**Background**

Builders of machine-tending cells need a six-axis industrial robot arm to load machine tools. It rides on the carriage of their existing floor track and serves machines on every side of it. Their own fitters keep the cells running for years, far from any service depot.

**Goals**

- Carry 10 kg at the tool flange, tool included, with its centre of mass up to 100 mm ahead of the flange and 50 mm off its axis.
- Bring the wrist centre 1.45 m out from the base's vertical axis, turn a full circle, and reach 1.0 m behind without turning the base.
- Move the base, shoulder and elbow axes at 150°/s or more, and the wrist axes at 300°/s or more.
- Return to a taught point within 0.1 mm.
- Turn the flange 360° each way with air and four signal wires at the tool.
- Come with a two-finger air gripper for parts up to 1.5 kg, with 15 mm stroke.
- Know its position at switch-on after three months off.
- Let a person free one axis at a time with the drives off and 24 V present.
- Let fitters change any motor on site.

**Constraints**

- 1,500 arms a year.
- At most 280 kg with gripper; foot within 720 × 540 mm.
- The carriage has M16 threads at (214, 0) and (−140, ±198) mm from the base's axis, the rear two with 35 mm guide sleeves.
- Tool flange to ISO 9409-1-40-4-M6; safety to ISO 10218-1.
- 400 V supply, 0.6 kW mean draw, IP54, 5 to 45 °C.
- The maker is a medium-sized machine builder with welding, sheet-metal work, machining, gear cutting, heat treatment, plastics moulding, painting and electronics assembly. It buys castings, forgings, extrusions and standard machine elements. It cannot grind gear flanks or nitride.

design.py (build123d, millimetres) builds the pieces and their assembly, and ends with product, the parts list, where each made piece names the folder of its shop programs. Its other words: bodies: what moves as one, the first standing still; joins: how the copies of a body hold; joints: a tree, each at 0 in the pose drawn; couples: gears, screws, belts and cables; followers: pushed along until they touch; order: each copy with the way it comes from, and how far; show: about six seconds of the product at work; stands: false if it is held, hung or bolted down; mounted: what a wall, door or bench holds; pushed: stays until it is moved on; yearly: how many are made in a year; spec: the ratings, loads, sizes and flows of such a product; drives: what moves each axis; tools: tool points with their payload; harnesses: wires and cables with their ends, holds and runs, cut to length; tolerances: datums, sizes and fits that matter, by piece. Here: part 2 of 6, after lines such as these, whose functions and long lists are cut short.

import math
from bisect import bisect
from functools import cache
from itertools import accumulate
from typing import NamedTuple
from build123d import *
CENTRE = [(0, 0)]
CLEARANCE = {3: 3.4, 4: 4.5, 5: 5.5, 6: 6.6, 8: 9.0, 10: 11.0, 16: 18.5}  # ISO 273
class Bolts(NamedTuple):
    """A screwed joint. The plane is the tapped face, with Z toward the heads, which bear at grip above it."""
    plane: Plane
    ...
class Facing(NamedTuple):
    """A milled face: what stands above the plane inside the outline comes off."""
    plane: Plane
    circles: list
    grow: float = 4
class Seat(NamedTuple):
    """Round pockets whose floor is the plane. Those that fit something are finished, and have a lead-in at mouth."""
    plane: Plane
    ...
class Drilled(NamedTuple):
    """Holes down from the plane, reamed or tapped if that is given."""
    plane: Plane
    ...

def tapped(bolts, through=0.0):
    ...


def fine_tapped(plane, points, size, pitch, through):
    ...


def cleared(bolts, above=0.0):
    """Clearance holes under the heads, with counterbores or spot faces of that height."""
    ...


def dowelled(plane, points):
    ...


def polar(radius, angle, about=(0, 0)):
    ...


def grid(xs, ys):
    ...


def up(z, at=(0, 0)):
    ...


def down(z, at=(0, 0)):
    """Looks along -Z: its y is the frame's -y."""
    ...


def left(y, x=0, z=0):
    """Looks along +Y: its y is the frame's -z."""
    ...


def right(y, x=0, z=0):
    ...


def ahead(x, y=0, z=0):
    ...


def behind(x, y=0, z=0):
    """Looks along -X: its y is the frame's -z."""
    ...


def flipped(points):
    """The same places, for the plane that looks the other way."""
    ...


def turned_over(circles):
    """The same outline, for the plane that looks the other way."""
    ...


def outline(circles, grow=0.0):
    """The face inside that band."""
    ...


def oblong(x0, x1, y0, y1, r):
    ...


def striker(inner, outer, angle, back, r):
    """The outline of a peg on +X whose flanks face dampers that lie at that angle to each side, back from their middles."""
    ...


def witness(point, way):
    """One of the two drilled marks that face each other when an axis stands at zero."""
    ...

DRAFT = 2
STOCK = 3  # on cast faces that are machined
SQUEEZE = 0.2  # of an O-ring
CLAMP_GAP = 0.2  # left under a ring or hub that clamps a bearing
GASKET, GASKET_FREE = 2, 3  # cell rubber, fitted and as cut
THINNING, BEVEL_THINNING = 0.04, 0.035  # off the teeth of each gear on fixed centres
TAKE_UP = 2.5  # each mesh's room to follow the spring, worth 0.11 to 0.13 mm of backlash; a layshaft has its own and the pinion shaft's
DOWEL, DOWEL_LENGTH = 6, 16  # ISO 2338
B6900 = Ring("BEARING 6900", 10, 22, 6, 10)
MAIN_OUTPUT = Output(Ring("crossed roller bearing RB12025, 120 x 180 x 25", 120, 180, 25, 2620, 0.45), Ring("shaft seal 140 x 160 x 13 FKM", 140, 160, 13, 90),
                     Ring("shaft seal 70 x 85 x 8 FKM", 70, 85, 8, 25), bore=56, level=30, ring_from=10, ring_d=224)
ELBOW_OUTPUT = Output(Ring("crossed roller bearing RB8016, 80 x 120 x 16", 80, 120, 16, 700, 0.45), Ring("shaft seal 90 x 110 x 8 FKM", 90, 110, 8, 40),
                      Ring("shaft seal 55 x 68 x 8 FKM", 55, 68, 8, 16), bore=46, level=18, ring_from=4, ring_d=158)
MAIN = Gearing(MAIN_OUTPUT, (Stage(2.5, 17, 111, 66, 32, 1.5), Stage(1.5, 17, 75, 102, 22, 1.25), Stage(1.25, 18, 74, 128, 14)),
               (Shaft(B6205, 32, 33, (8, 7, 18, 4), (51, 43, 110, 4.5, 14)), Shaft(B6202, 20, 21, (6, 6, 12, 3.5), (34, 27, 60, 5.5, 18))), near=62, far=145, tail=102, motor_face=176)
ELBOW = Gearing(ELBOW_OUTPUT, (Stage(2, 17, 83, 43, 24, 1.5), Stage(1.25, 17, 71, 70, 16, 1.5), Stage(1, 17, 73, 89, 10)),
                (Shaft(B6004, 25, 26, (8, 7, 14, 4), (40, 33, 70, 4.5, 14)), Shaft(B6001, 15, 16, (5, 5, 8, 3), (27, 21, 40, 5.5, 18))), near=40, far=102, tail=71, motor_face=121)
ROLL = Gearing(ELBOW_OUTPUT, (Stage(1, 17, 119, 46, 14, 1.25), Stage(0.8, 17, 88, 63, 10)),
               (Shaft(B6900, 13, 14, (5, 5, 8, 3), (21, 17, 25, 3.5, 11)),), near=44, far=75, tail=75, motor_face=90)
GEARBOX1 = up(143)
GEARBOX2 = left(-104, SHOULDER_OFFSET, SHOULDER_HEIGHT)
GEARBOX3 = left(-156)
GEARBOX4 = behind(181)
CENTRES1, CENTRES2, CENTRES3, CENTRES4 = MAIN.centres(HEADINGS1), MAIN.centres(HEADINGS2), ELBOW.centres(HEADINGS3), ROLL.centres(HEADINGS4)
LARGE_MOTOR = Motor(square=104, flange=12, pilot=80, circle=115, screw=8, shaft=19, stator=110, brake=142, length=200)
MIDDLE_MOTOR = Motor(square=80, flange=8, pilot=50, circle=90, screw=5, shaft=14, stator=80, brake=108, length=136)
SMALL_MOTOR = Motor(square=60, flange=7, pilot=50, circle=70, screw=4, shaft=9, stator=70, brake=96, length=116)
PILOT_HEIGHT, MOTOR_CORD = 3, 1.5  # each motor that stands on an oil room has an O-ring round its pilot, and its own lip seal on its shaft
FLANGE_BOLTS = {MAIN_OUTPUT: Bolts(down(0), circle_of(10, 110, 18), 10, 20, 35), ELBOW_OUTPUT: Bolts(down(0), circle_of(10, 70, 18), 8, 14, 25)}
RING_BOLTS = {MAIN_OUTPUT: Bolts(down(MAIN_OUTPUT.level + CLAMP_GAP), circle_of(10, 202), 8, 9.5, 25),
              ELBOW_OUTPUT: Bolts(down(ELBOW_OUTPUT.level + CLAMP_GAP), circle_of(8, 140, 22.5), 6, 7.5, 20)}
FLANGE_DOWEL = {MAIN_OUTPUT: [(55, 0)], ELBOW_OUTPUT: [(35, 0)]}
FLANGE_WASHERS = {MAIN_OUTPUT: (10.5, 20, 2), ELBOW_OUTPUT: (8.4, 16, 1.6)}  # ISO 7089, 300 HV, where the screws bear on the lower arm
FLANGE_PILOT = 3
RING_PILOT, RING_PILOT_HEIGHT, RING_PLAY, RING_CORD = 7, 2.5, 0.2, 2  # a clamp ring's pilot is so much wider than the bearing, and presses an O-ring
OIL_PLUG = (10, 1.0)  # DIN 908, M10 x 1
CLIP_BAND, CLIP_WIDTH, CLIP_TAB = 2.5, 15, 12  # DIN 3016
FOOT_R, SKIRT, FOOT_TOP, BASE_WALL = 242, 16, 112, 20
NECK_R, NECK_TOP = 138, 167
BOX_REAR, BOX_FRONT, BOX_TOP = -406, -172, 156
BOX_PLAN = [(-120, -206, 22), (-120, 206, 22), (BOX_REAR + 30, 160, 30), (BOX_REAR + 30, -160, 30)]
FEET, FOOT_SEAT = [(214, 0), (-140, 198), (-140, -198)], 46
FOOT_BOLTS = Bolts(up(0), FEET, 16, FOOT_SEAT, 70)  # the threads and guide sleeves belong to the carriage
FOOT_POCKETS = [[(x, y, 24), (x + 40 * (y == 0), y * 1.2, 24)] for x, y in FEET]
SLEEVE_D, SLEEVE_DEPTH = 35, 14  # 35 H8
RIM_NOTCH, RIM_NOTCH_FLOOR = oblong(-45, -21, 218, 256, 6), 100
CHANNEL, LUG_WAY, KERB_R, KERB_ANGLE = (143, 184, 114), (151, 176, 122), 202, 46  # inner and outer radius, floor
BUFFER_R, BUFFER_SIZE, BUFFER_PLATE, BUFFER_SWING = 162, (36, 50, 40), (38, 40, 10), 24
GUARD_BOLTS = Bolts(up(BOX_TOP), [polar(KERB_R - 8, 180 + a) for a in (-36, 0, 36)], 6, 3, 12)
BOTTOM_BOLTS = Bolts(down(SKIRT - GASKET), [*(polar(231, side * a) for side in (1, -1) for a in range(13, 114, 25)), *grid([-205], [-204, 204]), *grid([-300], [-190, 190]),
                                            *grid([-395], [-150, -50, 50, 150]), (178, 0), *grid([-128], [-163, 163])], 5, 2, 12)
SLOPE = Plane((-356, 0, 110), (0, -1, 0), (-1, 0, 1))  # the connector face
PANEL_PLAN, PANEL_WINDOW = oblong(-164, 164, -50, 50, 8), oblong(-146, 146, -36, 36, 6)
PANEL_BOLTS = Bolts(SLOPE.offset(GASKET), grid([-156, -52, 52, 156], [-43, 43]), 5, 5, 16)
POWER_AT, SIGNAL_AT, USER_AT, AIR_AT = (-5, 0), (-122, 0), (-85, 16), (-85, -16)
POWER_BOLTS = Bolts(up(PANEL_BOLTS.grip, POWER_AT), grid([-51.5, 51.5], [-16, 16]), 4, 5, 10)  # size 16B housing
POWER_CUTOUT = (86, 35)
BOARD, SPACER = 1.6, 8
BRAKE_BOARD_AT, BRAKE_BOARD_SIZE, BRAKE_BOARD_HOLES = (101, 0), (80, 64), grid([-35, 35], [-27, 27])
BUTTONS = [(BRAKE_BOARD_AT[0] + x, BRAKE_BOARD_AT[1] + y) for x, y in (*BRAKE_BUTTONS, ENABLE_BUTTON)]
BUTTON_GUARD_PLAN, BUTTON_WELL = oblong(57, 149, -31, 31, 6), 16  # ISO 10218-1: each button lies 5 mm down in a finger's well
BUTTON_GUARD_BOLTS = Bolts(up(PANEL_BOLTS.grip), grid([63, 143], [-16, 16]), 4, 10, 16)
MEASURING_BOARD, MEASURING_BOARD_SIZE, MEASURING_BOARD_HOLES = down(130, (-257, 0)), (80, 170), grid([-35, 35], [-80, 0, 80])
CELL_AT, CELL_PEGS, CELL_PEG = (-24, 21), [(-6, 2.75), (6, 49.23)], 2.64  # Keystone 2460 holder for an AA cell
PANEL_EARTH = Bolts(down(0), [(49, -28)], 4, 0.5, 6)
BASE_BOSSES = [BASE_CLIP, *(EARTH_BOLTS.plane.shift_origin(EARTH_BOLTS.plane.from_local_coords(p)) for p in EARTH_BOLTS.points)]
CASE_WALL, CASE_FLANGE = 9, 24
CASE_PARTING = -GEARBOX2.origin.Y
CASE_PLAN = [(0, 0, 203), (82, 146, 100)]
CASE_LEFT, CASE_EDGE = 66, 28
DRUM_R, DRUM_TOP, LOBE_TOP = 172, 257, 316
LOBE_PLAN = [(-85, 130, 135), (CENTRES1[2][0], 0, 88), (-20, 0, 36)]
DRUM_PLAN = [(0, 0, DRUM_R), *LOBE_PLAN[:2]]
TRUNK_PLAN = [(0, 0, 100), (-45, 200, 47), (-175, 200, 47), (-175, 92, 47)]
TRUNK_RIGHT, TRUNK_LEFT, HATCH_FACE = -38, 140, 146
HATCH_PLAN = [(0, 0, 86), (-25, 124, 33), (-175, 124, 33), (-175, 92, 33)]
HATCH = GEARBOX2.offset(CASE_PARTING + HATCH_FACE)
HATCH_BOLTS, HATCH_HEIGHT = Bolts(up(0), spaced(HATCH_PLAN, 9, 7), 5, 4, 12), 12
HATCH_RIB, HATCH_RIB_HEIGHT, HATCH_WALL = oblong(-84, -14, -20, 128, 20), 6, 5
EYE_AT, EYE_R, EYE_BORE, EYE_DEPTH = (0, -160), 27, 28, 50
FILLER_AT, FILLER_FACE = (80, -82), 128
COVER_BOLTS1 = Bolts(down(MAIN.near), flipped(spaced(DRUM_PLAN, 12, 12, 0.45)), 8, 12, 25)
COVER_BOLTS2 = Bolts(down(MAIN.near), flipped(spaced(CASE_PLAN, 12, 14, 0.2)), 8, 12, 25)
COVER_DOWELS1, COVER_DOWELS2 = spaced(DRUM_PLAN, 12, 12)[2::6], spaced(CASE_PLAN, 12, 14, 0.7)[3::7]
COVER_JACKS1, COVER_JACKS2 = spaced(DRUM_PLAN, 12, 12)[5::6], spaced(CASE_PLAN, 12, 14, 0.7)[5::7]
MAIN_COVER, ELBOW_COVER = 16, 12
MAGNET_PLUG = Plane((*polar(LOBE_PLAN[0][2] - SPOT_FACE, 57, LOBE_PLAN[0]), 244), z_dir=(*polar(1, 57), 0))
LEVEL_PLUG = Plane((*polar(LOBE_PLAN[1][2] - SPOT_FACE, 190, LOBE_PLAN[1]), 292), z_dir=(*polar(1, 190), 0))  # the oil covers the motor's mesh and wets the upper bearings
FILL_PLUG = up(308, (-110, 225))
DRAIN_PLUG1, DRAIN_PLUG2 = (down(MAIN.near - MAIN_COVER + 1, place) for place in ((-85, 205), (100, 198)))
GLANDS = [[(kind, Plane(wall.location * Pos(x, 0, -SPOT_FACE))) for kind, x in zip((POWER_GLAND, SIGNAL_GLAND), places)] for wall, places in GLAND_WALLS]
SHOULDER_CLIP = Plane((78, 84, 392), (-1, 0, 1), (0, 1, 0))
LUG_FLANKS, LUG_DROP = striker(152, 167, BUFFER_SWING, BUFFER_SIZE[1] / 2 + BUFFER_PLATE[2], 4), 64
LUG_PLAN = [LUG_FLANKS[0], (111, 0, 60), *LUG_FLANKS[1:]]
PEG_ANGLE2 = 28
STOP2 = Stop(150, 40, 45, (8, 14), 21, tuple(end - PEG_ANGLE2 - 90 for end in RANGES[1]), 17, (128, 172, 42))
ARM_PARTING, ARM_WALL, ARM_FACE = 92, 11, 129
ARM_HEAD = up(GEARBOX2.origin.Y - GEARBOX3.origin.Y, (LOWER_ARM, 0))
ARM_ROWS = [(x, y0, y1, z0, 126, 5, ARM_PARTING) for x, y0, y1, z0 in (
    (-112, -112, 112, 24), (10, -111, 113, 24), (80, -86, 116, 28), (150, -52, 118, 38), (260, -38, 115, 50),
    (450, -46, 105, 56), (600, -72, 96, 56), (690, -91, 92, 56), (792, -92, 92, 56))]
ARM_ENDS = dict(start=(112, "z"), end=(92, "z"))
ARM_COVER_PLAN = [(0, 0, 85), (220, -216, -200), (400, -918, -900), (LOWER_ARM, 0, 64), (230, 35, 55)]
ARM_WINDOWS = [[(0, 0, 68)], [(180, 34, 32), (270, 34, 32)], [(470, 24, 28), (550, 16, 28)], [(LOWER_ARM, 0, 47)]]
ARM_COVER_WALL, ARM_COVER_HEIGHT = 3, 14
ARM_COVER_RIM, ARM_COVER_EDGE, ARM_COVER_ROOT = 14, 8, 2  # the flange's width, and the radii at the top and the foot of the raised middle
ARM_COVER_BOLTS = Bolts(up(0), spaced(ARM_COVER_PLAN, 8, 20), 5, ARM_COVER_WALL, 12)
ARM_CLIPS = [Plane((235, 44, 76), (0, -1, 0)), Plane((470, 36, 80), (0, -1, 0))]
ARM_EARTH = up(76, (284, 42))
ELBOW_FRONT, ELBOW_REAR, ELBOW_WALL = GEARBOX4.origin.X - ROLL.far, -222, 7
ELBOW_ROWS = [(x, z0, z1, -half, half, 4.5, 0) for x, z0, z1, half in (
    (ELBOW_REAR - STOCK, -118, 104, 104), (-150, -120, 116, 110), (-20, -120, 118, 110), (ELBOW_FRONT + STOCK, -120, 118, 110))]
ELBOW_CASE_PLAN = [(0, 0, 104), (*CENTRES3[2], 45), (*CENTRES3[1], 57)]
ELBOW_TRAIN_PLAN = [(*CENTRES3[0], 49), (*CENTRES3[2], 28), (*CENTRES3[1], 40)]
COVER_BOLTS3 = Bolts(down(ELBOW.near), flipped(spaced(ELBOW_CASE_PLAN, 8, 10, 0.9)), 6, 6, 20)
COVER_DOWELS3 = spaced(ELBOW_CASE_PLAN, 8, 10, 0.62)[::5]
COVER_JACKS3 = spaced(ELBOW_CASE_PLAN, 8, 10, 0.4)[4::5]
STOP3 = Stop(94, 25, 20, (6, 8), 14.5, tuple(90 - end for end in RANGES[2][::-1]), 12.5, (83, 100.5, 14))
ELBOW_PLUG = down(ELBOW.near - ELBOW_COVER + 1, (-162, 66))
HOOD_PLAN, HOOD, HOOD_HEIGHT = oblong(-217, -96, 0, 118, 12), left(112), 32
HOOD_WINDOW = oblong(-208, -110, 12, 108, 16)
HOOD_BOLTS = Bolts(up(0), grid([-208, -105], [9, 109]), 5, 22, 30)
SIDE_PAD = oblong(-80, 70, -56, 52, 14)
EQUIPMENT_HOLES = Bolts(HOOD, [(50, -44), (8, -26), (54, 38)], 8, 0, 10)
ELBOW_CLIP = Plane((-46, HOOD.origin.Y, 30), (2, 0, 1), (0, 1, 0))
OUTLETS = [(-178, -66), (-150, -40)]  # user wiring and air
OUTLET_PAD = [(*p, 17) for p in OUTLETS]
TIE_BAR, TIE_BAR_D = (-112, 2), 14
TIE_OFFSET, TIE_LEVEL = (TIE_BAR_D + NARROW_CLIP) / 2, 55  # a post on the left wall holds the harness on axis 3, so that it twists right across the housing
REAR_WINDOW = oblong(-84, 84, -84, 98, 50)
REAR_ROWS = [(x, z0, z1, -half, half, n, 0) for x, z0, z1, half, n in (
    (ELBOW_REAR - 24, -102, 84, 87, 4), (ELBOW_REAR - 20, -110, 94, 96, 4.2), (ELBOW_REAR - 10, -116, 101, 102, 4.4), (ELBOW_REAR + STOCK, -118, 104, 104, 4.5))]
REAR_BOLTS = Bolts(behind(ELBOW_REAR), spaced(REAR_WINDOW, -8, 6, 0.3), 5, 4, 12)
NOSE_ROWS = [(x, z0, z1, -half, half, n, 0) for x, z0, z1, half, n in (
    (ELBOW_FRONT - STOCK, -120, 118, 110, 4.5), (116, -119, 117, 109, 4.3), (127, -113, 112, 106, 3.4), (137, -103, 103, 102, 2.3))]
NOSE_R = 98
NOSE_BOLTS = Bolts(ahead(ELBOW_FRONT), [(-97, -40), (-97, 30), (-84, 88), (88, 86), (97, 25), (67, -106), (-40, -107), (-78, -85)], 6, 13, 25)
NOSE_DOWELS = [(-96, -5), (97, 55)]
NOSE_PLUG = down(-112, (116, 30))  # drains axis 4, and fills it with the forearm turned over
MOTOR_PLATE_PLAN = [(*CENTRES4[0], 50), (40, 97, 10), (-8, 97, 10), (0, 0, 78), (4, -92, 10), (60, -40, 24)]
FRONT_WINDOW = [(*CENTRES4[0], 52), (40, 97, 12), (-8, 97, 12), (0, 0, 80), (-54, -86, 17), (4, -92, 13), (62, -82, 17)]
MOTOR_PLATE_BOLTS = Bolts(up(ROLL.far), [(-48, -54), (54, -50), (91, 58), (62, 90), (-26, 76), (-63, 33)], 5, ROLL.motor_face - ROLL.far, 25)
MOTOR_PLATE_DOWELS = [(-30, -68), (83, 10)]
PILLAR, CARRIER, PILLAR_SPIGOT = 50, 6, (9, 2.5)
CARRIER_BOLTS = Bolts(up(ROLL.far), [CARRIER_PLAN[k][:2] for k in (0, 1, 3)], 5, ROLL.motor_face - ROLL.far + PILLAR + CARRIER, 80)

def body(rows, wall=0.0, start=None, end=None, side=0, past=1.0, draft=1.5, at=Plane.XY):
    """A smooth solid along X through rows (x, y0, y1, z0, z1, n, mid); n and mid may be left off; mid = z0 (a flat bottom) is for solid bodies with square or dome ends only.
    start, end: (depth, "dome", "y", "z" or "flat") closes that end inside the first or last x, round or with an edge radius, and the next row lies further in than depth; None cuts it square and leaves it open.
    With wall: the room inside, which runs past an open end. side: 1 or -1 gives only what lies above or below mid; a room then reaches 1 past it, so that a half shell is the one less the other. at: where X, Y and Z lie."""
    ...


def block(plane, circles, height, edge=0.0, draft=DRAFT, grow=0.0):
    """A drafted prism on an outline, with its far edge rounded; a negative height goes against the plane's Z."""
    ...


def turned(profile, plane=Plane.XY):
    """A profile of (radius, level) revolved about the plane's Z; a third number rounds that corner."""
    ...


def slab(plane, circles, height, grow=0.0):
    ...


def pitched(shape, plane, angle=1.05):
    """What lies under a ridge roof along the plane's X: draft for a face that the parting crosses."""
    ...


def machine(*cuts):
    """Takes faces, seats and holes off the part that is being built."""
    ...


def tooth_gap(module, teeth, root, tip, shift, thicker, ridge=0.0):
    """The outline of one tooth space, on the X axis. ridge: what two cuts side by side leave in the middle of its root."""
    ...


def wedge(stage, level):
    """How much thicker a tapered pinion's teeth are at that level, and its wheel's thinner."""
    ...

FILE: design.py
def cut_teeth(stage, teeth, start, end, taper=0):
    """Spur teeth between two levels; one tooth lies on +X. taper: 1 on a sprung pinion, -1 on its wheel."""
    m, crest = stage.module, stage.crest(taper)
    thicker = {z: wedge(stage, stage.crest(1) - abs(z - crest)) for z in (start, crest, end)} if taper else {start: -THINNING, end: -THINNING}
    root, ridge = (1.225, 0.035) if taper > 0 else (1.25, 0.09)
    ends = [Pos(0, 0, z) * tooth_gap(m, teeth, m * (teeth / 2 - root), m * (teeth / 2 + 1.1), 0, more, abs(taper) * m * (0.01 + ridge * abs(z - crest) / stage.width))
            for z, more in thicker.items()]
    gap = Solid.make_loft(ends, ruled=True) if taper else Solid.extrude(Face(ends[0]), (0, 0, end - start))
    add([Rot(0, 0, (k + 0.5) * 360 / teeth) * gap for k in range(teeth)], mode=Mode.SUBTRACT)


def bevel_gap(gear):
    """The tooth space on the back cone, over +X."""
    virtual = gear.teeth / math.cos(gear.cone)
    middle = gear.module * virtual / 2
    gap = tooth_gap(gear.module, virtual, middle + gear.module * (gear.shift - gear.dedendum), middle + gear.module * (gear.shift + gear.addendum + 0.15), gear.shift, -BEVEL_THINNING)
    r, z = gear.point(-gear.shift)
    back = Plane((r, 0, z), (math.cos(gear.cone), 0, -math.sin(gear.cone)), (r, 0, z))
    return back * (Pos(-middle, 0, 0) * gap)


def cut_bevel_teeth(gear):
    """Bevel teeth; one space lies on +X."""
    heel = bevel_gap(gear)
    toe = gear.toe if gear.teeth > gear.mate else gear.point(gear.addendum, gear.toe)[1] / gear.point(-gear.dedendum)[1]
    gap = Solid.make_loft([heel.scale(share, about=(0, 0, 0)) for share in (toe - 0.03, 1.03)], ruled=True)
    add([Rot(0, 0, k * 360 / gear.teeth) * gap for k in range(gear.teeth)], mode=Mode.SUBTRACT)


def bevel_rim(gear):
    """A blank's profile over the teeth, from the root at the toe to the root at the heel."""
    under = -gear.dedendum - 0.3
    return [tuple(round(v, 2) for v in gear.point(*p)) for p in ((under, gear.toe), (gear.addendum, gear.toe), (gear.addendum, 1), (under, 1))]


def cut_ring(floor, inner, outer):
    """A flat recess between two radii, from its floor outward."""
    with BuildSketch(floor) as ring:
        Circle(outer)
        Circle(inner, mode=Mode.SUBTRACT)
    extrude(ring.sketch, 2 * STOCK, mode=Mode.SUBTRACT)


def cut_key_seat(key, shaft, level):
    width, _, length, depth = key
    with BuildSketch(ahead(shaft / 2 - depth, 0, level)) as slot:
        SlotOverall(length, width, rotation=90)
    extrude(slot.sketch, depth + 1, mode=Mode.SUBTRACT)


def keyway_top(key, shaft):
    return shaft / 2 - key[3] + key[1] + 0.3


def cut_keyway(key, shaft, start, end):
    add(Solid.make_box(keyway_top(key, shaft), key[0], end - start, up(start, (0, -key[0] / 2))), mode=Mode.SUBTRACT)


def plate(circles, thickness, *holes):
    """A flat plate on an outline, with cut holes given as (diameter, places)."""
    with BuildPart() as part:
        with BuildSketch():
            add(outline(circles))
            for d, points in holes:
                with Locations(*points):
                    Circle(d / 2, mode=Mode.SUBTRACT)
        extrude(amount=thickness)
    return part.part


def casting(skin, rooms, cuts):
    """A casting as it is fitted: its outer shape, less its rooms, machined."""
    with BuildPart() as part:
        add(skin)
        for room in rooms:
            add(room, mode=Mode.SUBTRACT)
        machine(*cuts)
    return part.part


# ---------------------------------------------------------------- base

def clip_bolt(plane):
    return Bolts(plane, CENTRE, 6, CLIP_BAND, 12)


def plug_cuts(plane, through):
    return [Seat(plane, CENTRE, 18, 8), fine_tapped(plane, CENTRE, *OIL_PLUG, through)]


def motor_seat(face, at, motor, depth):
    """The bore for a motor's pilot, with the recess for its O-ring."""
    recess = MOTOR_CORD * (1 - SQUEEZE)
    return [Seat(face.offset(-recess), [at], motor.pilot + 2.8 * MOTOR_CORD, recess), Seat(face.offset(-depth), [at], motor.pilot, depth, depth - recess)]


def connector_box(wall):
    """The box behind the foot; with a wall, the room in it."""
    with BuildPart() as part:
        add(block(up(SKIRT - bool(wall)), BOX_PLAN, BOX_TOP - SKIRT - wall, edge=0 if wall else 12, grow=-wall, draft=0 if wall else DRAFT))
        split(bisect_by=SLOPE.offset(-14 if wall else STOCK), keep=Keep.BOTTOM)
        split(bisect_by=Plane((BOX_FRONT, 0, BOX_TOP), z_dir=(2, 0, 3)).offset(-wall), keep=Keep.BOTTOM)
        add(block(up(BOX_TOP + 1), [(0, 0, CHANNEL[1] + 2 + wall)], FOOT_TOP - BOX_TOP - wall - 12), mode=Mode.SUBTRACT)
    return part.part


def between(ring, angle, offset, draft):
    """What lies behind the neck between two drafted faces, which stand so far beyond the radii at that angle."""
    for side in (1, -1):
        ring = ring.split(Plane(Rot(0, 0, 180 + side * angle) * Plane((0, side * offset, CHANNEL[2]), (1, 0, 0), (0, side, math.tan(math.radians(draft)))).location), Keep.BOTTOM)
    return ring


def trough(inner, outer, floor):
    lean = (BOX_TOP + 1 - floor) * math.tan(math.radians(1.2))
    return turned([(inner, floor), (outer, floor), (outer + lean, BOX_TOP + 1), (inner - lean, BOX_TOP + 1)])


@cache
def base_skin():
    floor = GEARBOX1.origin.Z + FLANGE_PILOT
    well = MAIN_OUTPUT.ring_d / 2 + 6
    with BuildPart() as part:
        add(turned([(0, SKIRT), (FOOT_R, SKIRT), (FOOT_R - 5, FOOT_TOP - 4, 20), (NECK_R + 2, FOOT_TOP + 6, 5), (NECK_R, NECK_TOP, 4),
                    (well + 2, NECK_TOP, 3), (well, floor, 4), (0, floor)]))
        add(connector_box(0))
        add(between(turned([(NECK_R - 6, FOOT_TOP - 6), (KERB_R + 2, FOOT_TOP - 6), (KERB_R, BOX_TOP), (NECK_R - 6, BOX_TOP)]), KERB_ANGLE, 0, DRAFT))
        add(between(trough(*CHANNEL), BUFFER_SWING, BUFFER_SIZE[1] / 2 + BUFFER_PLATE[2], -1.2), mode=Mode.SUBTRACT)
        add(trough(*LUG_WAY), mode=Mode.SUBTRACT)
        add(block(up(FOOT_TOP + 2), RIM_NOTCH, RIM_NOTCH_FLOOR - FOOT_TOP - 2, edge=2, draft=5), mode=Mode.SUBTRACT)
        for pocket in FOOT_POCKETS:
            add(block(up(BOX_TOP), pocket, FOOT_SEAT + 2 - BOX_TOP, edge=3, grow=3), mode=Mode.SUBTRACT)
            add(block(up(SKIRT), pocket[:1], -SKIRT - STOCK, grow=2))
    return part.part


@cache
def base_rooms():
    ceiling, hub = FOOT_TOP - BASE_WALL, GEARBOX1.origin.Z - FLANGE_BOLTS[MAIN_OUTPUT].grip - 2
    with BuildPart() as part:
        add(turned([(0, SKIRT - 1), (FOOT_R - BASE_WALL, SKIRT - 1), (FOOT_R - BASE_WALL - 5, ceiling - 2, 8), (112, ceiling + 4, 10), (100, hub, 10),
                    (34, hub, 10), (31, NECK_TOP), (0, NECK_TOP)]))
        add(connector_box(BASE_WALL))
        for pocket in FOOT_POCKETS:
            add(slab(up(0), pocket, BOX_TOP, grow=20), mode=Mode.SUBTRACT)
        add([block(boss.offset(-24), [(0, 0, 12)], 24 + STOCK) for boss in BASE_BOSSES], mode=Mode.SUBTRACT)
        for x, y in MEASURING_BOARD_HOLES:
            add(block(MEASURING_BOARD.offset(-8), [(x, y, 7)], 10), mode=Mode.SUBTRACT)
    return [part.part]


BASE_CUTS = [
    *(Facing(down(0, foot), [(0, 0, 26)]) for foot in FEET),
    Seat(down(SLEEVE_DEPTH), FEET[1:], SLEEVE_D, SLEEVE_DEPTH, SLEEVE_DEPTH),
    tapped(BOTTOM_BOLTS.under(GASKET)),
    *cleared(FLANGE_BOLTS[MAIN_OUTPUT].seen_from(GEARBOX1), 4),
    *(cut for boss in BASE_BOSSES for cut in (Seat(boss, CENTRE, 26, 4), tapped(clip_bolt(boss)))),
    Seat(MEASURING_BOARD, MEASURING_BOARD_HOLES, 18, 3), tapped(Bolts(MEASURING_BOARD, MEASURING_BOARD_HOLES, 3, 0, 6)),
    Seat(GEARBOX1, CENTRE, MAIN_OUTPUT.seal.bore, FLANGE_PILOT, FLANGE_PILOT), dowelled(GEARBOX1, FLANGE_DOWEL[MAIN_OUTPUT]),
    *cleared(FOOT_BOLTS, 4), tapped(GUARD_BOLTS),
    Facing(SLOPE, oblong(-200, 200, -70, 70, 8)), tapped(PANEL_BOLTS.under(GASKET))]
BASE_MARKS = [witness((176, 0, FOOT_TOP + 2), (0, 0, 1))]


def panel_window():
    return slab(SLOPE.offset(STOCK + 1), PANEL_WINDOW, -STOCK - 22)


def make_base():
    return casting(base_skin(), [*base_rooms(), panel_window()], BASE_CUTS + BASE_MARKS)


def make_buffer_plate():
    width, height, thickness = BUFFER_PLATE
    return plate(oblong(-width / 2, width / 2, -height / 2, height / 2, 2), thickness)


def make_buffer_guard():
    with BuildPart() as part:
        with BuildSketch() as strip:
            Circle(KERB_R)
            Circle(LUG_WAY[1] + 0.5, mode=Mode.SUBTRACT)
            Polygon((0, 0), *(polar(2 * KERB_R, 180 + side * (KERB_ANGLE - 4)) for side in (-1, 1)), align=None, mode=Mode.INTERSECT)
            fillet(strip.vertices(), 4)
            with Locations(*GUARD_BOLTS.points):
                Circle(7 / 2, mode=Mode.SUBTRACT)
        extrude(amount=GUARD_BOLTS.grip)
    return part.part


def bottom_outline(inset):
    with BuildSketch() as sketch:
        Circle(FOOT_R - inset)
        add(outline(BOX_PLAN, -inset))
        add([outline(pocket, inset + 2) for pocket in FOOT_POCKETS], mode=Mode.SUBTRACT)
    return sketch.sketch


def sheet(outside, holes, d, thickness, window=None):
    with BuildPart() as part:
        with BuildSketch():
            add(outside)
            if window:
                add(window, mode=Mode.SUBTRACT)
            with Locations(*holes):
                Circle(d / 2, mode=Mode.SUBTRACT)
        extrude(amount=thickness)
    return part.part


def make_bottom_plate():
    return sheet(bottom_outline(3), BOTTOM_BOLTS.points, CLEARANCE[6], BOTTOM_BOLTS.grip)


def make_bottom_gasket():
    return sheet(bottom_outline(3), BOTTOM_BOLTS.points, 6, GASKET_FREE, bottom_outline(20))


def make_connector_gasket():
    return sheet(outline(PANEL_PLAN), PANEL_BOLTS.points, 6, GASKET_FREE, outline(PANEL_WINDOW))


PANEL_FACE = up(PANEL_BOLTS.grip)
PANEL_CUTS = [
    tapped(POWER_BOLTS, PANEL_BOLTS.grip), tapped(Bolts(up(PANEL_BOLTS.grip, BRAKE_BOARD_AT), BRAKE_BOARD_HOLES, 3, 0, 0), PANEL_BOLTS.grip),
    tapped(PANEL_EARTH._replace(plane=PANEL_FACE, points=flipped(PANEL_EARTH.points)), PANEL_BOLTS.grip), tapped(BUTTON_GUARD_BOLTS, PANEL_BOLTS.grip),
    fine_tapped(PANEL_FACE, [SIGNAL_AT], 20, 1.5, PANEL_BOLTS.grip), fine_tapped(PANEL_FACE, [USER_AT, AIR_AT], 16, 1.5, PANEL_BOLTS.grip)]


def make_connector_plate(machined=True):
    with BuildPart() as part:
        add(plate(PANEL_PLAN, PANEL_BOLTS.grip, (6, PANEL_BOLTS.points), (10, BUTTONS)))
        with BuildSketch(up(0, POWER_AT)):
            RectangleRounded(*POWER_CUTOUT, 3)
        extrude(amount=PANEL_BOLTS.grip, mode=Mode.SUBTRACT)
        if machined:
            machine(*PANEL_CUTS)
    return part.part


BUTTON_GUARD = BUTTON_GUARD_BOLTS.grip
BUTTON_GUARD_CUTS = [Drilled(up(BUTTON_GUARD), BUTTONS, BUTTON_WELL, BUTTON_GUARD + 1), *cleared(BUTTON_GUARD_BOLTS._replace(plane=up(0)))]


def make_button_guard(machined=True):
    with BuildPart() as part:
        add(plate(BUTTON_GUARD_PLAN, BUTTON_GUARD))
        if machined:
            machine(*BUTTON_GUARD_CUTS)
    return part.part


def make_board(size, holes, *more):
    return plate(oblong(-size[0] / 2, size[0] / 2, -size[1] / 2, size[1] / 2, 2), BOARD, (3.2, holes), *more)


def make_measuring_board():
    return make_board(MEASURING_BOARD_SIZE, MEASURING_BOARD_HOLES, (CELL_PEG, [(CELL_AT[0] + x, CELL_AT[1] + y) for x, y in CELL_PEGS]))


def make_brake_board():
    return make_board(BRAKE_BOARD_SIZE, BRAKE_BOARD_HOLES)


# ---------------------------------------------------------------- shoulder: one casting with two oil rooms and a cable room
# Here and in the elbow, liquid sealant closes the machined joints of gear cases and covers

MOTOR_2_PAD = oblong(*(c + s for c in CENTRES2[2] for s in (-54, 54)), 22)
SHOULDER_PARTING, DRUM_JOINT = GEARBOX2.offset(CASE_PARTING), GEARBOX1.origin.Z + MAIN.near


@cache
def gear_case(grow=0.0):
    """The upright case of the second train."""
    with BuildPart() as part:
        add(block(SHOULDER_PARTING, CASE_PLAN, CASE_LEFT + grow, edge=CASE_EDGE + grow, grow=grow))
        add(block(SHOULDER_PARTING, CASE_PLAN, MAIN.near - CASE_PARTING + (CASE_FLANGE if grow else -STOCK), grow=grow))
    return part.part


@cache
def trunk(grow=0.0):
    """The cable room's housing, from the first axle to the second."""
    with BuildPart() as part:
        add(block(SHOULDER_PARTING, TRUNK_PLAN, TRUNK_LEFT + grow, edge=3, draft=4, grow=grow))
        add(block(SHOULDER_PARTING, TRUNK_PLAN, TRUNK_RIGHT - grow, edge=3, grow=grow))
    return part.part


@cache
def lobe(grow=0.0):
    """The high part of the first gear case, under its gently pitched roof."""
    top = LOBE_TOP + grow
    with BuildPart() as part:
        extrude(up(DRUM_JOINT + CASE_FLANGE + 2 * bool(grow)) * outline(LOBE_PLAN, grow), 150)
        split(bisect_by=up(top).rotated((-1.5, 0, 0)), keep=Keep.BOTTOM)
        fillet(part.faces().sort_by(Axis.Z)[-1].edges(), 18 + grow)
        split(bisect_by=up(top).rotated((1.5, 0, 0)), keep=Keep.BOTTOM)
    return part.part


@cache
def shoulder_skin():
    side, rise = SHOULDER_PARTING.offset(CASE_LEFT - CASE_EDGE), CASE_EDGE - CASE_LEFT
    with BuildPart() as part:
        add(pitched(slab(up(DRUM_JOINT - STOCK), DRUM_PLAN, 2 * CASE_FLANGE), up(DRUM_JOINT + CASE_FLANGE + 5)))
        add(turned([(0, DRUM_JOINT), (DRUM_R - 2, DRUM_JOINT), (DRUM_R - 2, DRUM_TOP - 22, 8), (DRUM_R - 22, DRUM_TOP - 1, 8), (0, DRUM_TOP + 6)]))
        add(lobe())
        add(gear_case())
        add(trunk())
        add(turned([(0, 50), (140, 50), (140, CASE_LEFT - 1), (116, CASE_LEFT + 1, 14), (92, TRUNK_LEFT - 4), (0, TRUNK_LEFT - 4)], SHOULDER_PARTING))
        add(block(HATCH.offset(-8), HATCH_PLAN, 8 + STOCK))
        add(block(side, [(*EYE_AT, EYE_R + 3), (0, -100, 14)], rise + TRUNK_LEFT - 2, edge=4))
        add(block(side, [(*FILLER_AT, 20)], rise + FILLER_FACE + STOCK))
        add(block(side, MOTOR_2_PAD, rise + MAIN.motor_face + STOCK - CASE_PARTING))
        add(block(GEARBOX1.offset(MAIN.motor_face - 20), [(CENTRES1[2][0], 0, 72)], 20 + STOCK))
    return part.part


@cache
def shoulder_rooms():
    roof = GEARBOX1.origin.Z + MAIN.tail
    wheel_room = MAIN.stages[0].module * (MAIN.stages[0].wheel / 2 + 1) + 4

    def pads(frame, centres):
        pinion, middle, motor = centres
        return [slab(frame.offset(MAIN.far), [(*pinion, 34), (*middle, 26)], 30), slab(frame.offset(MAIN.far + 4), [(*motor, 68)], 30)]

    with BuildPart() as first:
        add(lobe(-CASE_WALL))
        add(trunk(), mode=Mode.SUBTRACT)
        add(slab(up(roof - 1), [(0, 0, 56)], 30), mode=Mode.SUBTRACT)
        add(slab(up(DRUM_JOINT - STOCK - 1), DRUM_PLAN, 20, grow=-CASE_FLANGE))
        add(slab(up(DRUM_JOINT), LOBE_PLAN, CASE_FLANGE + 4, grow=-CASE_FLANGE))
        add(slab(up(DRUM_JOINT), [(-165, -38, 24), (-125, -32, 24)], CASE_FLANGE + 4))
        add(slab(up(DRUM_JOINT), [(0, 0, wheel_room)], roof - DRUM_JOINT))
        add(pads(GEARBOX1, CENTRES1), mode=Mode.SUBTRACT)
    with BuildPart() as second:
        add(gear_case(-CASE_WALL))
        add(slab(GEARBOX2.offset(MAIN.near - STOCK - 1), CASE_PLAN, CASE_FLANGE + 8, grow=-CASE_FLANGE))
        add(turned([(0, MAIN.tail), (82, MAIN.tail, 12), (96, MAIN.motor_face), (0, MAIN.motor_face)], GEARBOX2), mode=Mode.SUBTRACT)
        add(pads(GEARBOX2, CENTRES2), mode=Mode.SUBTRACT)
    with BuildPart() as cables:
        add(trunk(-CASE_WALL))
        split(bisect_by=up(DRUM_TOP), keep=Keep.TOP)
        add(block(SHOULDER_PARTING.offset(-40), CASE_PLAN, CASE_LEFT + 41, edge=CASE_EDGE, grow=2), mode=Mode.SUBTRACT)
        add(turned([(0, 10), (75, 10, 10), (86, CASE_LEFT + 2), (103, CASE_LEFT + 10, 3), (84, TRUNK_LEFT - 12), (0, TRUNK_LEFT - 12)], SHOULDER_PARTING))
        add(slab(HATCH.offset(-24), HATCH_PLAN, 25 + STOCK, grow=-17))
        add(block(SHOULDER_CLIP.offset(-20), [(0, 0, 12)], 20 + STOCK), mode=Mode.SUBTRACT)
    return [first.part, second.part, cables.part]


def case_cuts(frame, gearing, centres, plan, bolts, dowels):
    """What is cut through a gear case's open side: the joint face, the far bearings' seats and the tail seal's."""
    def inward(level):
        return Plane(frame.location * down(level).location)
    seal = gearing.output.tail_seal
    return [Facing(inward(gearing.near), turned_over(plan), 2), tapped(bolts.seen_from(frame)), dowelled(inward(gearing.near), flipped(dowels)),
            *(Seat(inward(gearing.far + s.far_seat), flipped([at]), s.bearing.outside, s.far_seat, s.far_seat) for s, at in zip(gearing.shafts, centres)),
            Seat(inward(gearing.tail + 14), CENTRE, seal.bore + 4, 14), Seat(inward(gearing.tail + seal.width), CENTRE, seal.outside, seal.width, seal.width)]


def large_motor_cuts(frame, at, pad):
    face = frame.offset(MAIN.motor_face)
    return [Facing(face, pad, 1), *motor_seat(face, at, LARGE_MOTOR, 4), Seat(frame.offset(MAIN.far - 1), [at], 28, MAIN.motor_face - MAIN.far),
            tapped(LARGE_MOTOR.bolts(up(0, at), 25).seen_from(face))]


FILLER = Plane(SHOULDER_PARTING.location * Pos(*FILLER_AT, FILLER_FACE))
SHOULDER_CUTS = [
    *case_cuts(GEARBOX1, MAIN, CENTRES1, DRUM_PLAN, COVER_BOLTS1, COVER_DOWELS1),
    *case_cuts(GEARBOX2, MAIN, CENTRES2, CASE_PLAN, COVER_BOLTS2, COVER_DOWELS2),
    *large_motor_cuts(GEARBOX1, CENTRES1[2], [(CENTRES1[2][0], 0, 72)]),
    *large_motor_cuts(GEARBOX2, CENTRES2[2], MOTOR_2_PAD),
    Facing(HATCH, HATCH_PLAN), tapped(HATCH_BOLTS.seen_from(HATCH)),
    Seat(SHOULDER_PARTING.offset(TRUNK_LEFT - EYE_DEPTH), [EYE_AT], EYE_BORE, EYE_DEPTH),
    Seat(FILLER, CENTRE, 40, 12), Drilled(FILLER, CENTRE, 14.5, 76, size=16, pitch=1.5, thread=16),
    Seat(SHOULDER_CLIP, CENTRE, 26, 4), tapped(clip_bolt(SHOULDER_CLIP)),
    *(cut for pair in GLANDS for kind, plane in pair for cut in kind.cuts(plane, CASE_WALL)),
    *(cut for plug in (FILL_PLUG, LEVEL_PLUG, MAGNET_PLUG) for cut in plug_cuts(plug, CASE_WALL))]


def make_shoulder_case():
    return casting(shoulder_skin(), shoulder_rooms(), SHOULDER_CUTS)


def gear_cover_skin(gearing, plan, centres, thickness, bosses=()):
    """A gear case's cover, with the boss for the main bearing and pads for the shafts' bearings."""
    back, output = up(gearing.near + STOCK), gearing.output
    face, boss = gearing.near - thickness, output.ring_d / 2
    nose = output.level + CLAMP_GAP - STOCK
    with BuildPart() as part:
        add(block(back, plan, -thickness - STOCK, edge=3))
        add(turned([(0, nose), (boss, nose), (boss + 1, face + 0.5, 3), (boss + 6, face + 0.5), (boss + 6, gearing.near), (0, gearing.near)]))
        for shaft, at, deep in zip(gearing.shafts, centres, gearing.near_seats):
            add(block(up(face + 4), [(*at, shaft.bearing.outside / 2 + 8)], thickness - deep - 8, edge=2, draft=10))
        for extra in bosses:
            add(extra)
    return part.part


def gear_cover_rooms(gearing):
    return [block(up(gearing.near + STOCK), [(0, 0, gearing.output.bearing.outside / 2 - 6 - STOCK)], gearing.output.level + CLAMP_GAP - gearing.near - 2 * STOCK)]


def bearing_cuts(gearing, centres, frame=Plane.XY):
    """The main bearing's seat with its shoulder, the clamp ring's recess and screws, and the near bearings' seats."""
    def seen(plane):
        return Plane(frame.location * plane.location)
    output = gearing.output
    depth, recess = output.bearing.width - CLAMP_GAP, RING_PILOT_HEIGHT + RING_CORD * (1 - SQUEEZE) - CLAMP_GAP
    return [Facing(seen(RING_BOLTS[output].plane), [(0, 0, output.ring_d / 2)], 2), tapped(RING_BOLTS[output].seen_from(frame)),
            Seat(seen(down(gearing.near + STOCK + 1)), CENTRE, output.bearing.outside - 12, gearing.near + STOCK + 1 - output.level),
            Seat(seen(down(output.top)), CENTRE, output.bearing.outside, depth, depth - recess),
            Seat(seen(down(output.level + CLAMP_GAP + recess)), CENTRE, output.bearing.outside + RING_PILOT, recess, recess),
            *(Seat(seen(up(gearing.near - deep)), [at], s.bearing.outside, deep, deep) for s, at, deep in zip(gearing.shafts, centres, gearing.near_seats))]


def gear_cover_cuts(gearing, plan, centres, bolts, dowels, jacks, thickness):
    """jacks: tapped holes over the case's flange, for the screws that lift the cover off its sealant."""
    return [Facing(up(gearing.near), plan), dowelled(up(gearing.near), dowels), *bearing_cuts(gearing, centres), *cleared(bolts, 8),
            tapped(Bolts(down(gearing.near - thickness), flipped(jacks), bolts.size, 0, 0), thickness)]


def stop_lugs(stop, face):
    inner, outer, length = stop.lug
    root = face + 4
    front = stop.length / 2 - (root - stop.level) * math.tan(math.radians(DRAFT))
    return [block(Plane(turn * Pos(0, 0, root)), oblong(inner, outer, *sorted((side * front, side * (front + length))), 3), stop.level - stop.d / 2 - root, edge=1) for turn, side in stop.sides]


@cache
def axis_1_cover_skin():
    return gear_cover_skin(MAIN, DRUM_PLAN, CENTRES1, MAIN_COVER, [block(up(MAIN.near - MAIN_COVER + 4), LUG_PLAN, -LUG_DROP - 4, edge=1, draft=1.5)])


@cache
def axis_2_cover_skin():
    return gear_cover_skin(MAIN, CASE_PLAN, CENTRES2, MAIN_COVER, stop_lugs(STOP2, MAIN.near - MAIN_COVER))


@cache
def axis_3_cover_skin():
    return gear_cover_skin(ELBOW, ELBOW_CASE_PLAN, CENTRES3, ELBOW_COVER, stop_lugs(STOP3, ELBOW.near - ELBOW_COVER))


AXIS_1_COVER_CUTS = [*gear_cover_cuts(MAIN, DRUM_PLAN, CENTRES1, COVER_BOLTS1, COVER_DOWELS1, COVER_JACKS1, MAIN_COVER), *plug_cuts(DRAIN_PLUG1, MAIN_COVER)]
AXIS_2_COVER_CUTS = [*gear_cover_cuts(MAIN, CASE_PLAN, CENTRES2, COVER_BOLTS2, COVER_DOWELS2, COVER_JACKS2, MAIN_COVER), *map(tapped, STOP2.seats), *plug_cuts(DRAIN_PLUG2, MAIN_COVER)]
AXIS_3_COVER_CUTS = [*gear_cover_cuts(ELBOW, ELBOW_CASE_PLAN, CENTRES3, COVER_BOLTS3, COVER_DOWELS3, COVER_JACKS3, ELBOW_COVER), *map(tapped, STOP3.seats),
                     *plug_cuts(ELBOW_PLUG, ELBOW_COVER)]
AXIS_1_MARKS = [witness((169.5, 0, MAIN.near - MAIN_COVER - LUG_DROP + 6), (1, 0, 0))]
AXIS_2_MARKS = [witness((*polar(180, -PEG_ANGLE2 - 90), MAIN.near - MAIN_COVER), (0, 0, -1))]
AXIS_3_MARKS = [witness((0, ELBOW_CASE_PLAN[0][2] - 0.3, ELBOW.near - ELBOW_COVER / 2), (0, 1, 0))]


def make_axis_1_gear_cover():
    return casting(axis_1_cover_skin(), gear_cover_rooms(MAIN), AXIS_1_COVER_CUTS + AXIS_1_MARKS)


def make_axis_2_gear_cover():
    return casting(axis_2_cover_skin(), gear_cover_rooms(MAIN), AXIS_2_COVER_CUTS + AXIS_2_MARKS)


def make_axis_3_gear_cover():
    return casting(axis_3_cover_skin(), gear_cover_rooms(ELBOW), AXIS_3_COVER_CUTS + AXIS_3_MARKS)


def cable_cover_skin():
    with BuildPart() as part:
        add(block(up(-STOCK), HATCH_PLAN, HATCH_HEIGHT + STOCK, edge=6, draft=3))
        add(block(up(HATCH_HEIGHT), HATCH_RIB, HATCH_RIB_HEIGHT, edge=6, draft=40))
    return part.part


def cable_cover_rooms():
    with BuildPart() as part:
        add(block(up(-STOCK), HATCH_PLAN, HATCH_HEIGHT + STOCK - HATCH_WALL, edge=4, draft=5, grow=-16))
        add(block(up(HATCH_HEIGHT - HATCH_WALL), HATCH_RIB, HATCH_RIB_HEIGHT, edge=2, draft=40, grow=-HATCH_WALL / 2))
    return [part.part]


CABLE_COVER_CUTS = [Facing(down(0), turned_over(HATCH_PLAN)), *cleared(HATCH_BOLTS, HATCH_HEIGHT)]


def make_cable_cover():
    return casting(cable_cover_skin(), cable_cover_rooms(), CABLE_COVER_CUTS)

# ---------------------------------------------------------------- lower arm

ARM_HUBS = [(up(0), MAIN_OUTPUT), (ARM_HEAD, ELBOW_OUTPUT)]
HUB_RIM = {MAIN_OUTPUT: FLANGE_PILOT, ELBOW_OUTPUT: FLANGE_PILOT + STOCK}  # as cast; the elbow's runs close under its clamp ring, and is faced with its seat
PEG_DRAFT = 2.5
ARM_PEGS = [(Plane(Rot(0, 0, PEG_ANGLE2) * Pos(0, 0, -38)), striker(130, 170, STOP2.beyond, STOP2.length / 2 + 3, 5)),  # the tip, and its outline
            (Plane(ARM_HEAD.location * Rot(0, 0, 180) * Pos(0, 0, -18.5)), striker(84, 110, STOP3.beyond, STOP3.length / 2 + 1.5, 3))]


def arm_peg(tip, plan, root):
    height = root - tip.origin.Z
    return block(tip.offset(height), plan, -height, edge=2, draft=PEG_DRAFT, grow=height * math.tan(math.radians(PEG_DRAFT)))


@cache
def arm_skin():
    with BuildPart() as part:
        add(body(ARM_ROWS, **ARM_ENDS, draft=DRAFT))
        add(block(up(60), [(0, 0, 94)], -60 - HUB_RIM[MAIN_OUTPUT], edge=3, draft=8))
        add(block(ARM_HEAD.offset(28), [(0, 0, 64)], -28 - HUB_RIM[ELBOW_OUTPUT], edge=2, draft=8))
        add(block(up(108), ARM_COVER_PLAN, ARM_FACE + STOCK - 108, draft=5, grow=2))
        for tip, plan in ARM_PEGS:
            add(arm_peg(tip, plan, 80))
    return part.part


@cache
def arm_rooms():
    with BuildPart() as part:
        add(body(ARM_ROWS, ARM_WALL, **ARM_ENDS, draft=DRAFT))
        add(slab(ARM_PEGS[0][0], ARM_PEGS[0][1], 2 * ARM_FACE, grow=2), mode=Mode.SUBTRACT)  # the peg of axis 2 stands in both walls
        for (hub, output), window in zip(ARM_HUBS, ARM_WINDOWS[::3]):
            floor, r = FLANGE_BOLTS[output].grip + 2, window[0][2]
            add(slab(hub, [(0, 0, r + 6)], floor + 2), mode=Mode.SUBTRACT)
            add(turned([(0, -HUB_RIM[output]), (output.bore / 2 - STOCK, -HUB_RIM[output]), (output.bore / 2 - STOCK, floor, 2), (r - 1, floor, 3), (r - 1, floor + 30), (0, floor + 30)], hub))
        for window in ARM_WINDOWS:
            add(slab(up(100), window, ARM_FACE + STOCK - 100))
        for boss in (*ARM_CLIPS, ARM_EARTH):
            add(block(boss.offset(-25), [(0, 0, 12)], 25 + STOCK), mode=Mode.SUBTRACT)
    return [part.part]


ARM_CUTS = [
    Facing(up(ARM_FACE), ARM_COVER_PLAN), tapped(ARM_COVER_BOLTS.seen_from(up(ARM_FACE + GASKET)).under(GASKET)),
    Facing(Plane(ARM_HEAD.offset(-FLANGE_PILOT).origin, (-1, 0, 0), (0, 0, -1)), [(0, 0, 60)]),
    *(cut for boss in (*ARM_CLIPS, ARM_EARTH) for cut in (Seat(boss, CENTRE, 26, 4), tapped(clip_bolt(boss)))),
    *(cut for hub, output in ARM_HUBS for cut in (
        *cleared(FLANGE_BOLTS[output]._replace(plane=hub)), Seat(hub.offset(FLANGE_BOLTS[output].grip), FLANGE_BOLTS[output].points, FLANGE_WASHERS[output][1] + 1, 4),
        Seat(down(hub.origin.Z, (hub.origin.X, 0)), CENTRE, output.seal.bore, FLANGE_PILOT, FLANGE_PILOT),
        Seat(down(hub.origin.Z + FLANGE_BOLTS[output].grip + STOCK, (hub.origin.X, 0)), CENTRE, output.bore, FLANGE_BOLTS[output].grip + STOCK),  # for the cable liner
        dowelled(down(hub.origin.Z, (hub.origin.X, 0)), FLANGE_DOWEL[output])))]


ARM_MARKS = [witness(tip.from_local_coords((plan[0][0] + plan[0][2], 0, 6)), tip.x_dir) for tip, plan in ARM_PEGS]


def make_lower_arm():
    return casting(arm_skin(), arm_rooms(), ARM_CUTS + ARM_MARKS)


def arm_cover_skin(wall=0):
    """The flange and its raised middle; with a wall, the room under them."""
    with BuildPart() as part:
        add(block(up(-wall), ARM_COVER_PLAN, ARM_COVER_WALL))
        add(block(up(0), ARM_COVER_PLAN, ARM_COVER_HEIGHT - wall, edge=ARM_COVER_EDGE - wall, draft=25, grow=-ARM_COVER_RIM - 1.1 * wall))
        flange = part.faces().filter_by(Plane.XY).sort_by(Axis.Z)[1]
        fillet(flange.inner_wires()[0].edges(), ARM_COVER_ROOT + wall)
    return part.part


def arm_cover_room():
    return arm_cover_skin(ARM_COVER_WALL)


def make_lower_arm_gasket():
    return sheet(outline(ARM_COVER_PLAN), ARM_COVER_BOLTS.points, 6, GASKET_FREE, outline(ARM_COVER_PLAN, -16))


def make_lower_arm_cover():
    with BuildPart() as part:
        add(arm_cover_skin())
        add(arm_cover_room(), mode=Mode.SUBTRACT)
        with Locations(*ARM_COVER_BOLTS.points):
            Hole(CLEARANCE[6] / 2)
    return part.part


# ---------------------------------------------------------------- elbow

MOTOR_3_PAD = oblong(*(c + s for c in CENTRES3[2] for s in (-42, 42)), 10)
MOTOR_3_BOLTS = MIDDLE_MOTOR.bolts(up(ELBOW.motor_face, CENTRES3[2]), 16).seen_from(GEARBOX3)


@cache
def elbow_skin():
    with BuildPart() as part:
        add(body(ELBOW_ROWS, draft=DRAFT, at=Plane.XZ))
        add(block(left(0), HOOD_PLAN, HOOD.origin.Y + STOCK, draft=1.5, grow=3))
        for pad in (SIDE_PAD, OUTLET_PAD):
            add(block(HOOD.offset(-18), pad, 18 + STOCK, draft=15, grow=5))
        add(block(GEARBOX3.offset(ELBOW.near + 70), ELBOW_CASE_PLAN, -70 - STOCK, grow=2.5))
    return part.part


@cache
def elbow_rooms():
    with BuildPart() as motors:
        add(body(ELBOW_ROWS, ELBOW_WALL, draft=DRAFT, at=Plane.XZ))
        split(bisect_by=ahead(ELBOW_FRONT - 20), keep=Keep.BOTTOM)
        split(bisect_by=ahead(ELBOW_REAR + 14), keep=Keep.TOP)
        add(slab(GEARBOX3.offset(ELBOW.near), ELBOW_CASE_PLAN, 24, grow=-1), mode=Mode.SUBTRACT)
        add(block(GEARBOX3.offset(ELBOW.near), ELBOW_CASE_PLAN, ELBOW.tail + 11 - ELBOW.near, edge=6, grow=-7), mode=Mode.SUBTRACT)
        add(block(GEARBOX3.offset(ELBOW.tail), ELBOW_TRAIN_PLAN, ELBOW.motor_face - 1 - ELBOW.tail, edge=8, grow=8), mode=Mode.SUBTRACT)
        add(slab(GEARBOX3.offset(ELBOW.far + 4), MOTOR_3_PAD, ELBOW.motor_face - ELBOW.far - 5), mode=Mode.SUBTRACT)
        add(block(GEARBOX3.offset(ELBOW.motor_face - 4), [(*CENTRES3[0], 25)], 7, edge=2), mode=Mode.SUBTRACT)
        add([block(MOTOR_3_BOLTS.plane.offset(-2), [boss], 4) for boss in ((0, 0, 30), *((*p, 7) for p in MOTOR_3_BOLTS.points))], mode=Mode.SUBTRACT)
        add(slab(HOOD, SIDE_PAD, -15), mode=Mode.SUBTRACT)
        add(slab(left(-40, *TIE_BAR), [(0, 0, TIE_BAR_D / 2)], 150), mode=Mode.SUBTRACT)
        add(block(right(HOOD.origin.Y, 0, -TIE_OFFSET), [(0, 0, TIE_BAR_D / 2)], HOOD.origin.Y - TIE_LEVEL + 20, edge=5, draft=0), mode=Mode.SUBTRACT)
        add(slab(behind(ELBOW_FRONT + STOCK), FRONT_WINDOW, 18))
        add(slab(behind(ELBOW_FRONT), FRONT_WINDOW[:3] + [(0, 0, 78)] + FRONT_WINDOW[4:], 24, grow=-0.5))
        add(slab(behind(ELBOW_REAR + 16), REAR_WINDOW, 16 + STOCK))
        add(slab(left(0), HOOD_WINDOW, HOOD.origin.Y + STOCK))
    with BuildPart() as gears:
        add(slab(GEARBOX3.offset(ELBOW.near - STOCK), ELBOW_CASE_PLAN, ELBOW.tail - ELBOW.near + STOCK, grow=-16))
        add(slab(GEARBOX3.offset(ELBOW.near), ELBOW_TRAIN_PLAN, ELBOW.far - ELBOW.near))
    return [motors.part, gears.part]


ELBOW_CUTS = [
    *case_cuts(GEARBOX3, ELBOW, CENTRES3, ELBOW_CASE_PLAN, COVER_BOLTS3, COVER_DOWELS3),
    Seat(right(GEARBOX3.origin.Y + ELBOW.motor_face + STOCK + 1), flipped(CENTRES3[2:]), MIDDLE_MOTOR.pilot, 23, 23),
    Seat(MOTOR_3_BOLTS.plane, CENTRE, 61, STOCK), motor_seat(MOTOR_3_BOLTS.plane, *CENTRE, MIDDLE_MOTOR, 4)[0],
    Seat(MOTOR_3_BOLTS.plane, MOTOR_3_BOLTS.points, 18, STOCK), tapped(MOTOR_3_BOLTS),
    *(Facing(HOOD, pad) for pad in (HOOD_PLAN, SIDE_PAD, OUTLET_PAD)), tapped(HOOD_BOLTS.seen_from(HOOD), 14),
    tapped(EQUIPMENT_HOLES._replace(length=6)), tapped(clip_bolt(ELBOW_CLIP), 15), fine_tapped(HOOD, OUTLETS, 16, 1.5, 18),
    Facing(ahead(ELBOW_FRONT), oblong(-110, 110, -120, 118, 30)), tapped(NOSE_BOLTS), dowelled(ahead(ELBOW_FRONT), NOSE_DOWELS),
    Facing(behind(ELBOW_REAR), oblong(-104, 104, -104, 118, 30)), tapped(REAR_BOLTS)]


def make_elbow_housing():
    return casting(elbow_skin(), elbow_rooms(), ELBOW_CUTS)


def hood_skin():
    return block(up(-STOCK), HOOD_PLAN, HOOD_HEIGHT + STOCK, edge=7, draft=2.5)


def hood_rooms():
    return [block(up(-STOCK), [(x + math.copysign(20, -156 - x), y + math.copysign(20, 59 - y), 27) for x, y, _ in HOOD_PLAN], HOOD_HEIGHT + STOCK - 5, edge=4, draft=3)]


HOOD_CUTS = [Facing(down(0), turned_over(HOOD_PLAN)), *cleared(HOOD_BOLTS, 12)]


def make_motor_hood():
    return casting(hood_skin(), hood_rooms(), HOOD_CUTS)


def rear_cover_skin():
    return body(REAR_ROWS, draft=DRAFT, at=Plane.XZ)


def rear_cover_rooms():
    return [block(behind(ELBOW_REAR + STOCK), REAR_WINDOW, 19 + STOCK, edge=10, draft=5, grow=2)]


REAR_COVER_CUTS = [Facing(ahead(ELBOW_REAR), oblong(-104, 104, -118, 104, 30)), *cleared(REAR_BOLTS, 22)]


def make_rear_cover():
    return casting(rear_cover_skin(), rear_cover_rooms(), REAR_COVER_CUTS)


@cache
def nose_skin():
    face = GEARBOX4.origin.X - ROLL.output.level - CLAMP_GAP
    with BuildPart() as part:
        add(body(NOSE_ROWS, draft=DRAFT, at=Plane.XZ))
        add(turned([(0, 120), (NOSE_R + 2, 120), (NOSE_R - 2, face - 1, 10), (80, face - 1), (79, face + STOCK), (0, face + STOCK)], ahead(0)))
    return part.part


@cache
def nose_rooms():
    back = GEARBOX4.offset(ROLL.far + STOCK)
    with BuildPart() as part:
        add(block(back, [(0, 0, 64.5), (*CENTRES4[0], 15)], ROLL.near - ROLL.far - STOCK))
        add(block(back, [(*CENTRES4[0], 39), (*CENTRES4[1], 12)], ROLL.stages[1].level - TAKE_UP - 1.5 - ROLL.far - STOCK))
        add(block(back, [(0, 0, 52)], ROLL.output.level + CLAMP_GAP - ROLL.far - 2 * STOCK))
    return [part.part]


NOSE_CUTS = [
    Facing(GEARBOX4.offset(ROLL.far), oblong(-110, 110, -118, 120, 30)), *bearing_cuts(ROLL, CENTRES4, GEARBOX4), *cleared(NOSE_BOLTS, 44),
    tapped(MOTOR_PLATE_BOLTS.seen_from(GEARBOX4)), tapped(CARRIER_BOLTS.seen_from(GEARBOX4)),
    dowelled(GEARBOX4.offset(ROLL.far), [*MOTOR_PLATE_DOWELS, *flipped(NOSE_DOWELS)]), *plug_cuts(NOSE_PLUG, 27)]


NOSE_MARKS = [witness((GEARBOX4.origin.X - ROLL.output.level - CLAMP_GAP - 1, 0, 84), (1, 0, 0))]


def make_axis_4_housing():
    return casting(nose_skin(), nose_rooms(), NOSE_CUTS + NOSE_MARKS)


MOTOR_PLATE, ROLL_SEAT = ROLL.motor_face - ROLL.far, ROLL.shafts[0].far_seat
MOTOR_4_BOLTS = SMALL_MOTOR.bolts(up(MOTOR_PLATE, CENTRES4[1]), 12)
MOTOR_PLATE_CUTS = [
    Seat(down(ROLL.output.tail_seal.width), CENTRE, ROLL.output.tail_seal.outside, ROLL.output.tail_seal.width, ROLL.output.tail_seal.width),
    Seat(down(ROLL_SEAT), flipped(CENTRES4[:1]), B6900.outside, ROLL_SEAT, ROLL_SEAT),
    Drilled(down(0), flipped(MOTOR_PLATE_DOWELS), DOWEL, MOTOR_PLATE + 2, reamed=True),
    *motor_seat(up(MOTOR_PLATE), CENTRES4[1], SMALL_MOTOR, 4), tapped(MOTOR_4_BOLTS, 6),
    Seat(up(MOTOR_PLATE - PILLAR_SPIGOT[1] - 0.5), CARRIER_BOLTS.points, PILLAR_SPIGOT[0], PILLAR_SPIGOT[1] + 0.5),
    Drilled(up(MOTOR_PLATE), [*MOTOR_PLATE_BOLTS.points, *CARRIER_BOLTS.points], CLEARANCE[5], MOTOR_PLATE + 1)]


def make_motor_plate(machined=True):
    with BuildPart() as part:
        add(plate(MOTOR_PLATE_PLAN, MOTOR_PLATE, (ROLL.output.tail_seal.bore + 4, CENTRE), (18, CENTRES4[1:])))
        if machined:
            machine(*MOTOR_PLATE_CUTS)
    return part.part


CARRIER_CUTS = [Seat(down(PILLAR_SPIGOT[1] + 0.5), flipped(CARRIER_BOLTS.points), PILLAR_SPIGOT[0], PILLAR_SPIGOT[1] + 0.5),
                Drilled(down(0), flipped(CARRIER_BOLTS.points), CLEARANCE[5], CARRIER + 1)]
BELT_MOTOR_BOLTS = SMALL_MOTOR.bolts(up(-CARRIER), 16)._replace(grip=SMALL_MOTOR.flange + CARRIER)
NUT_PLATE_HOLES = grid([BELT_MOTOR_BOLTS.points[k][0] for k in (0, 1)], [0])
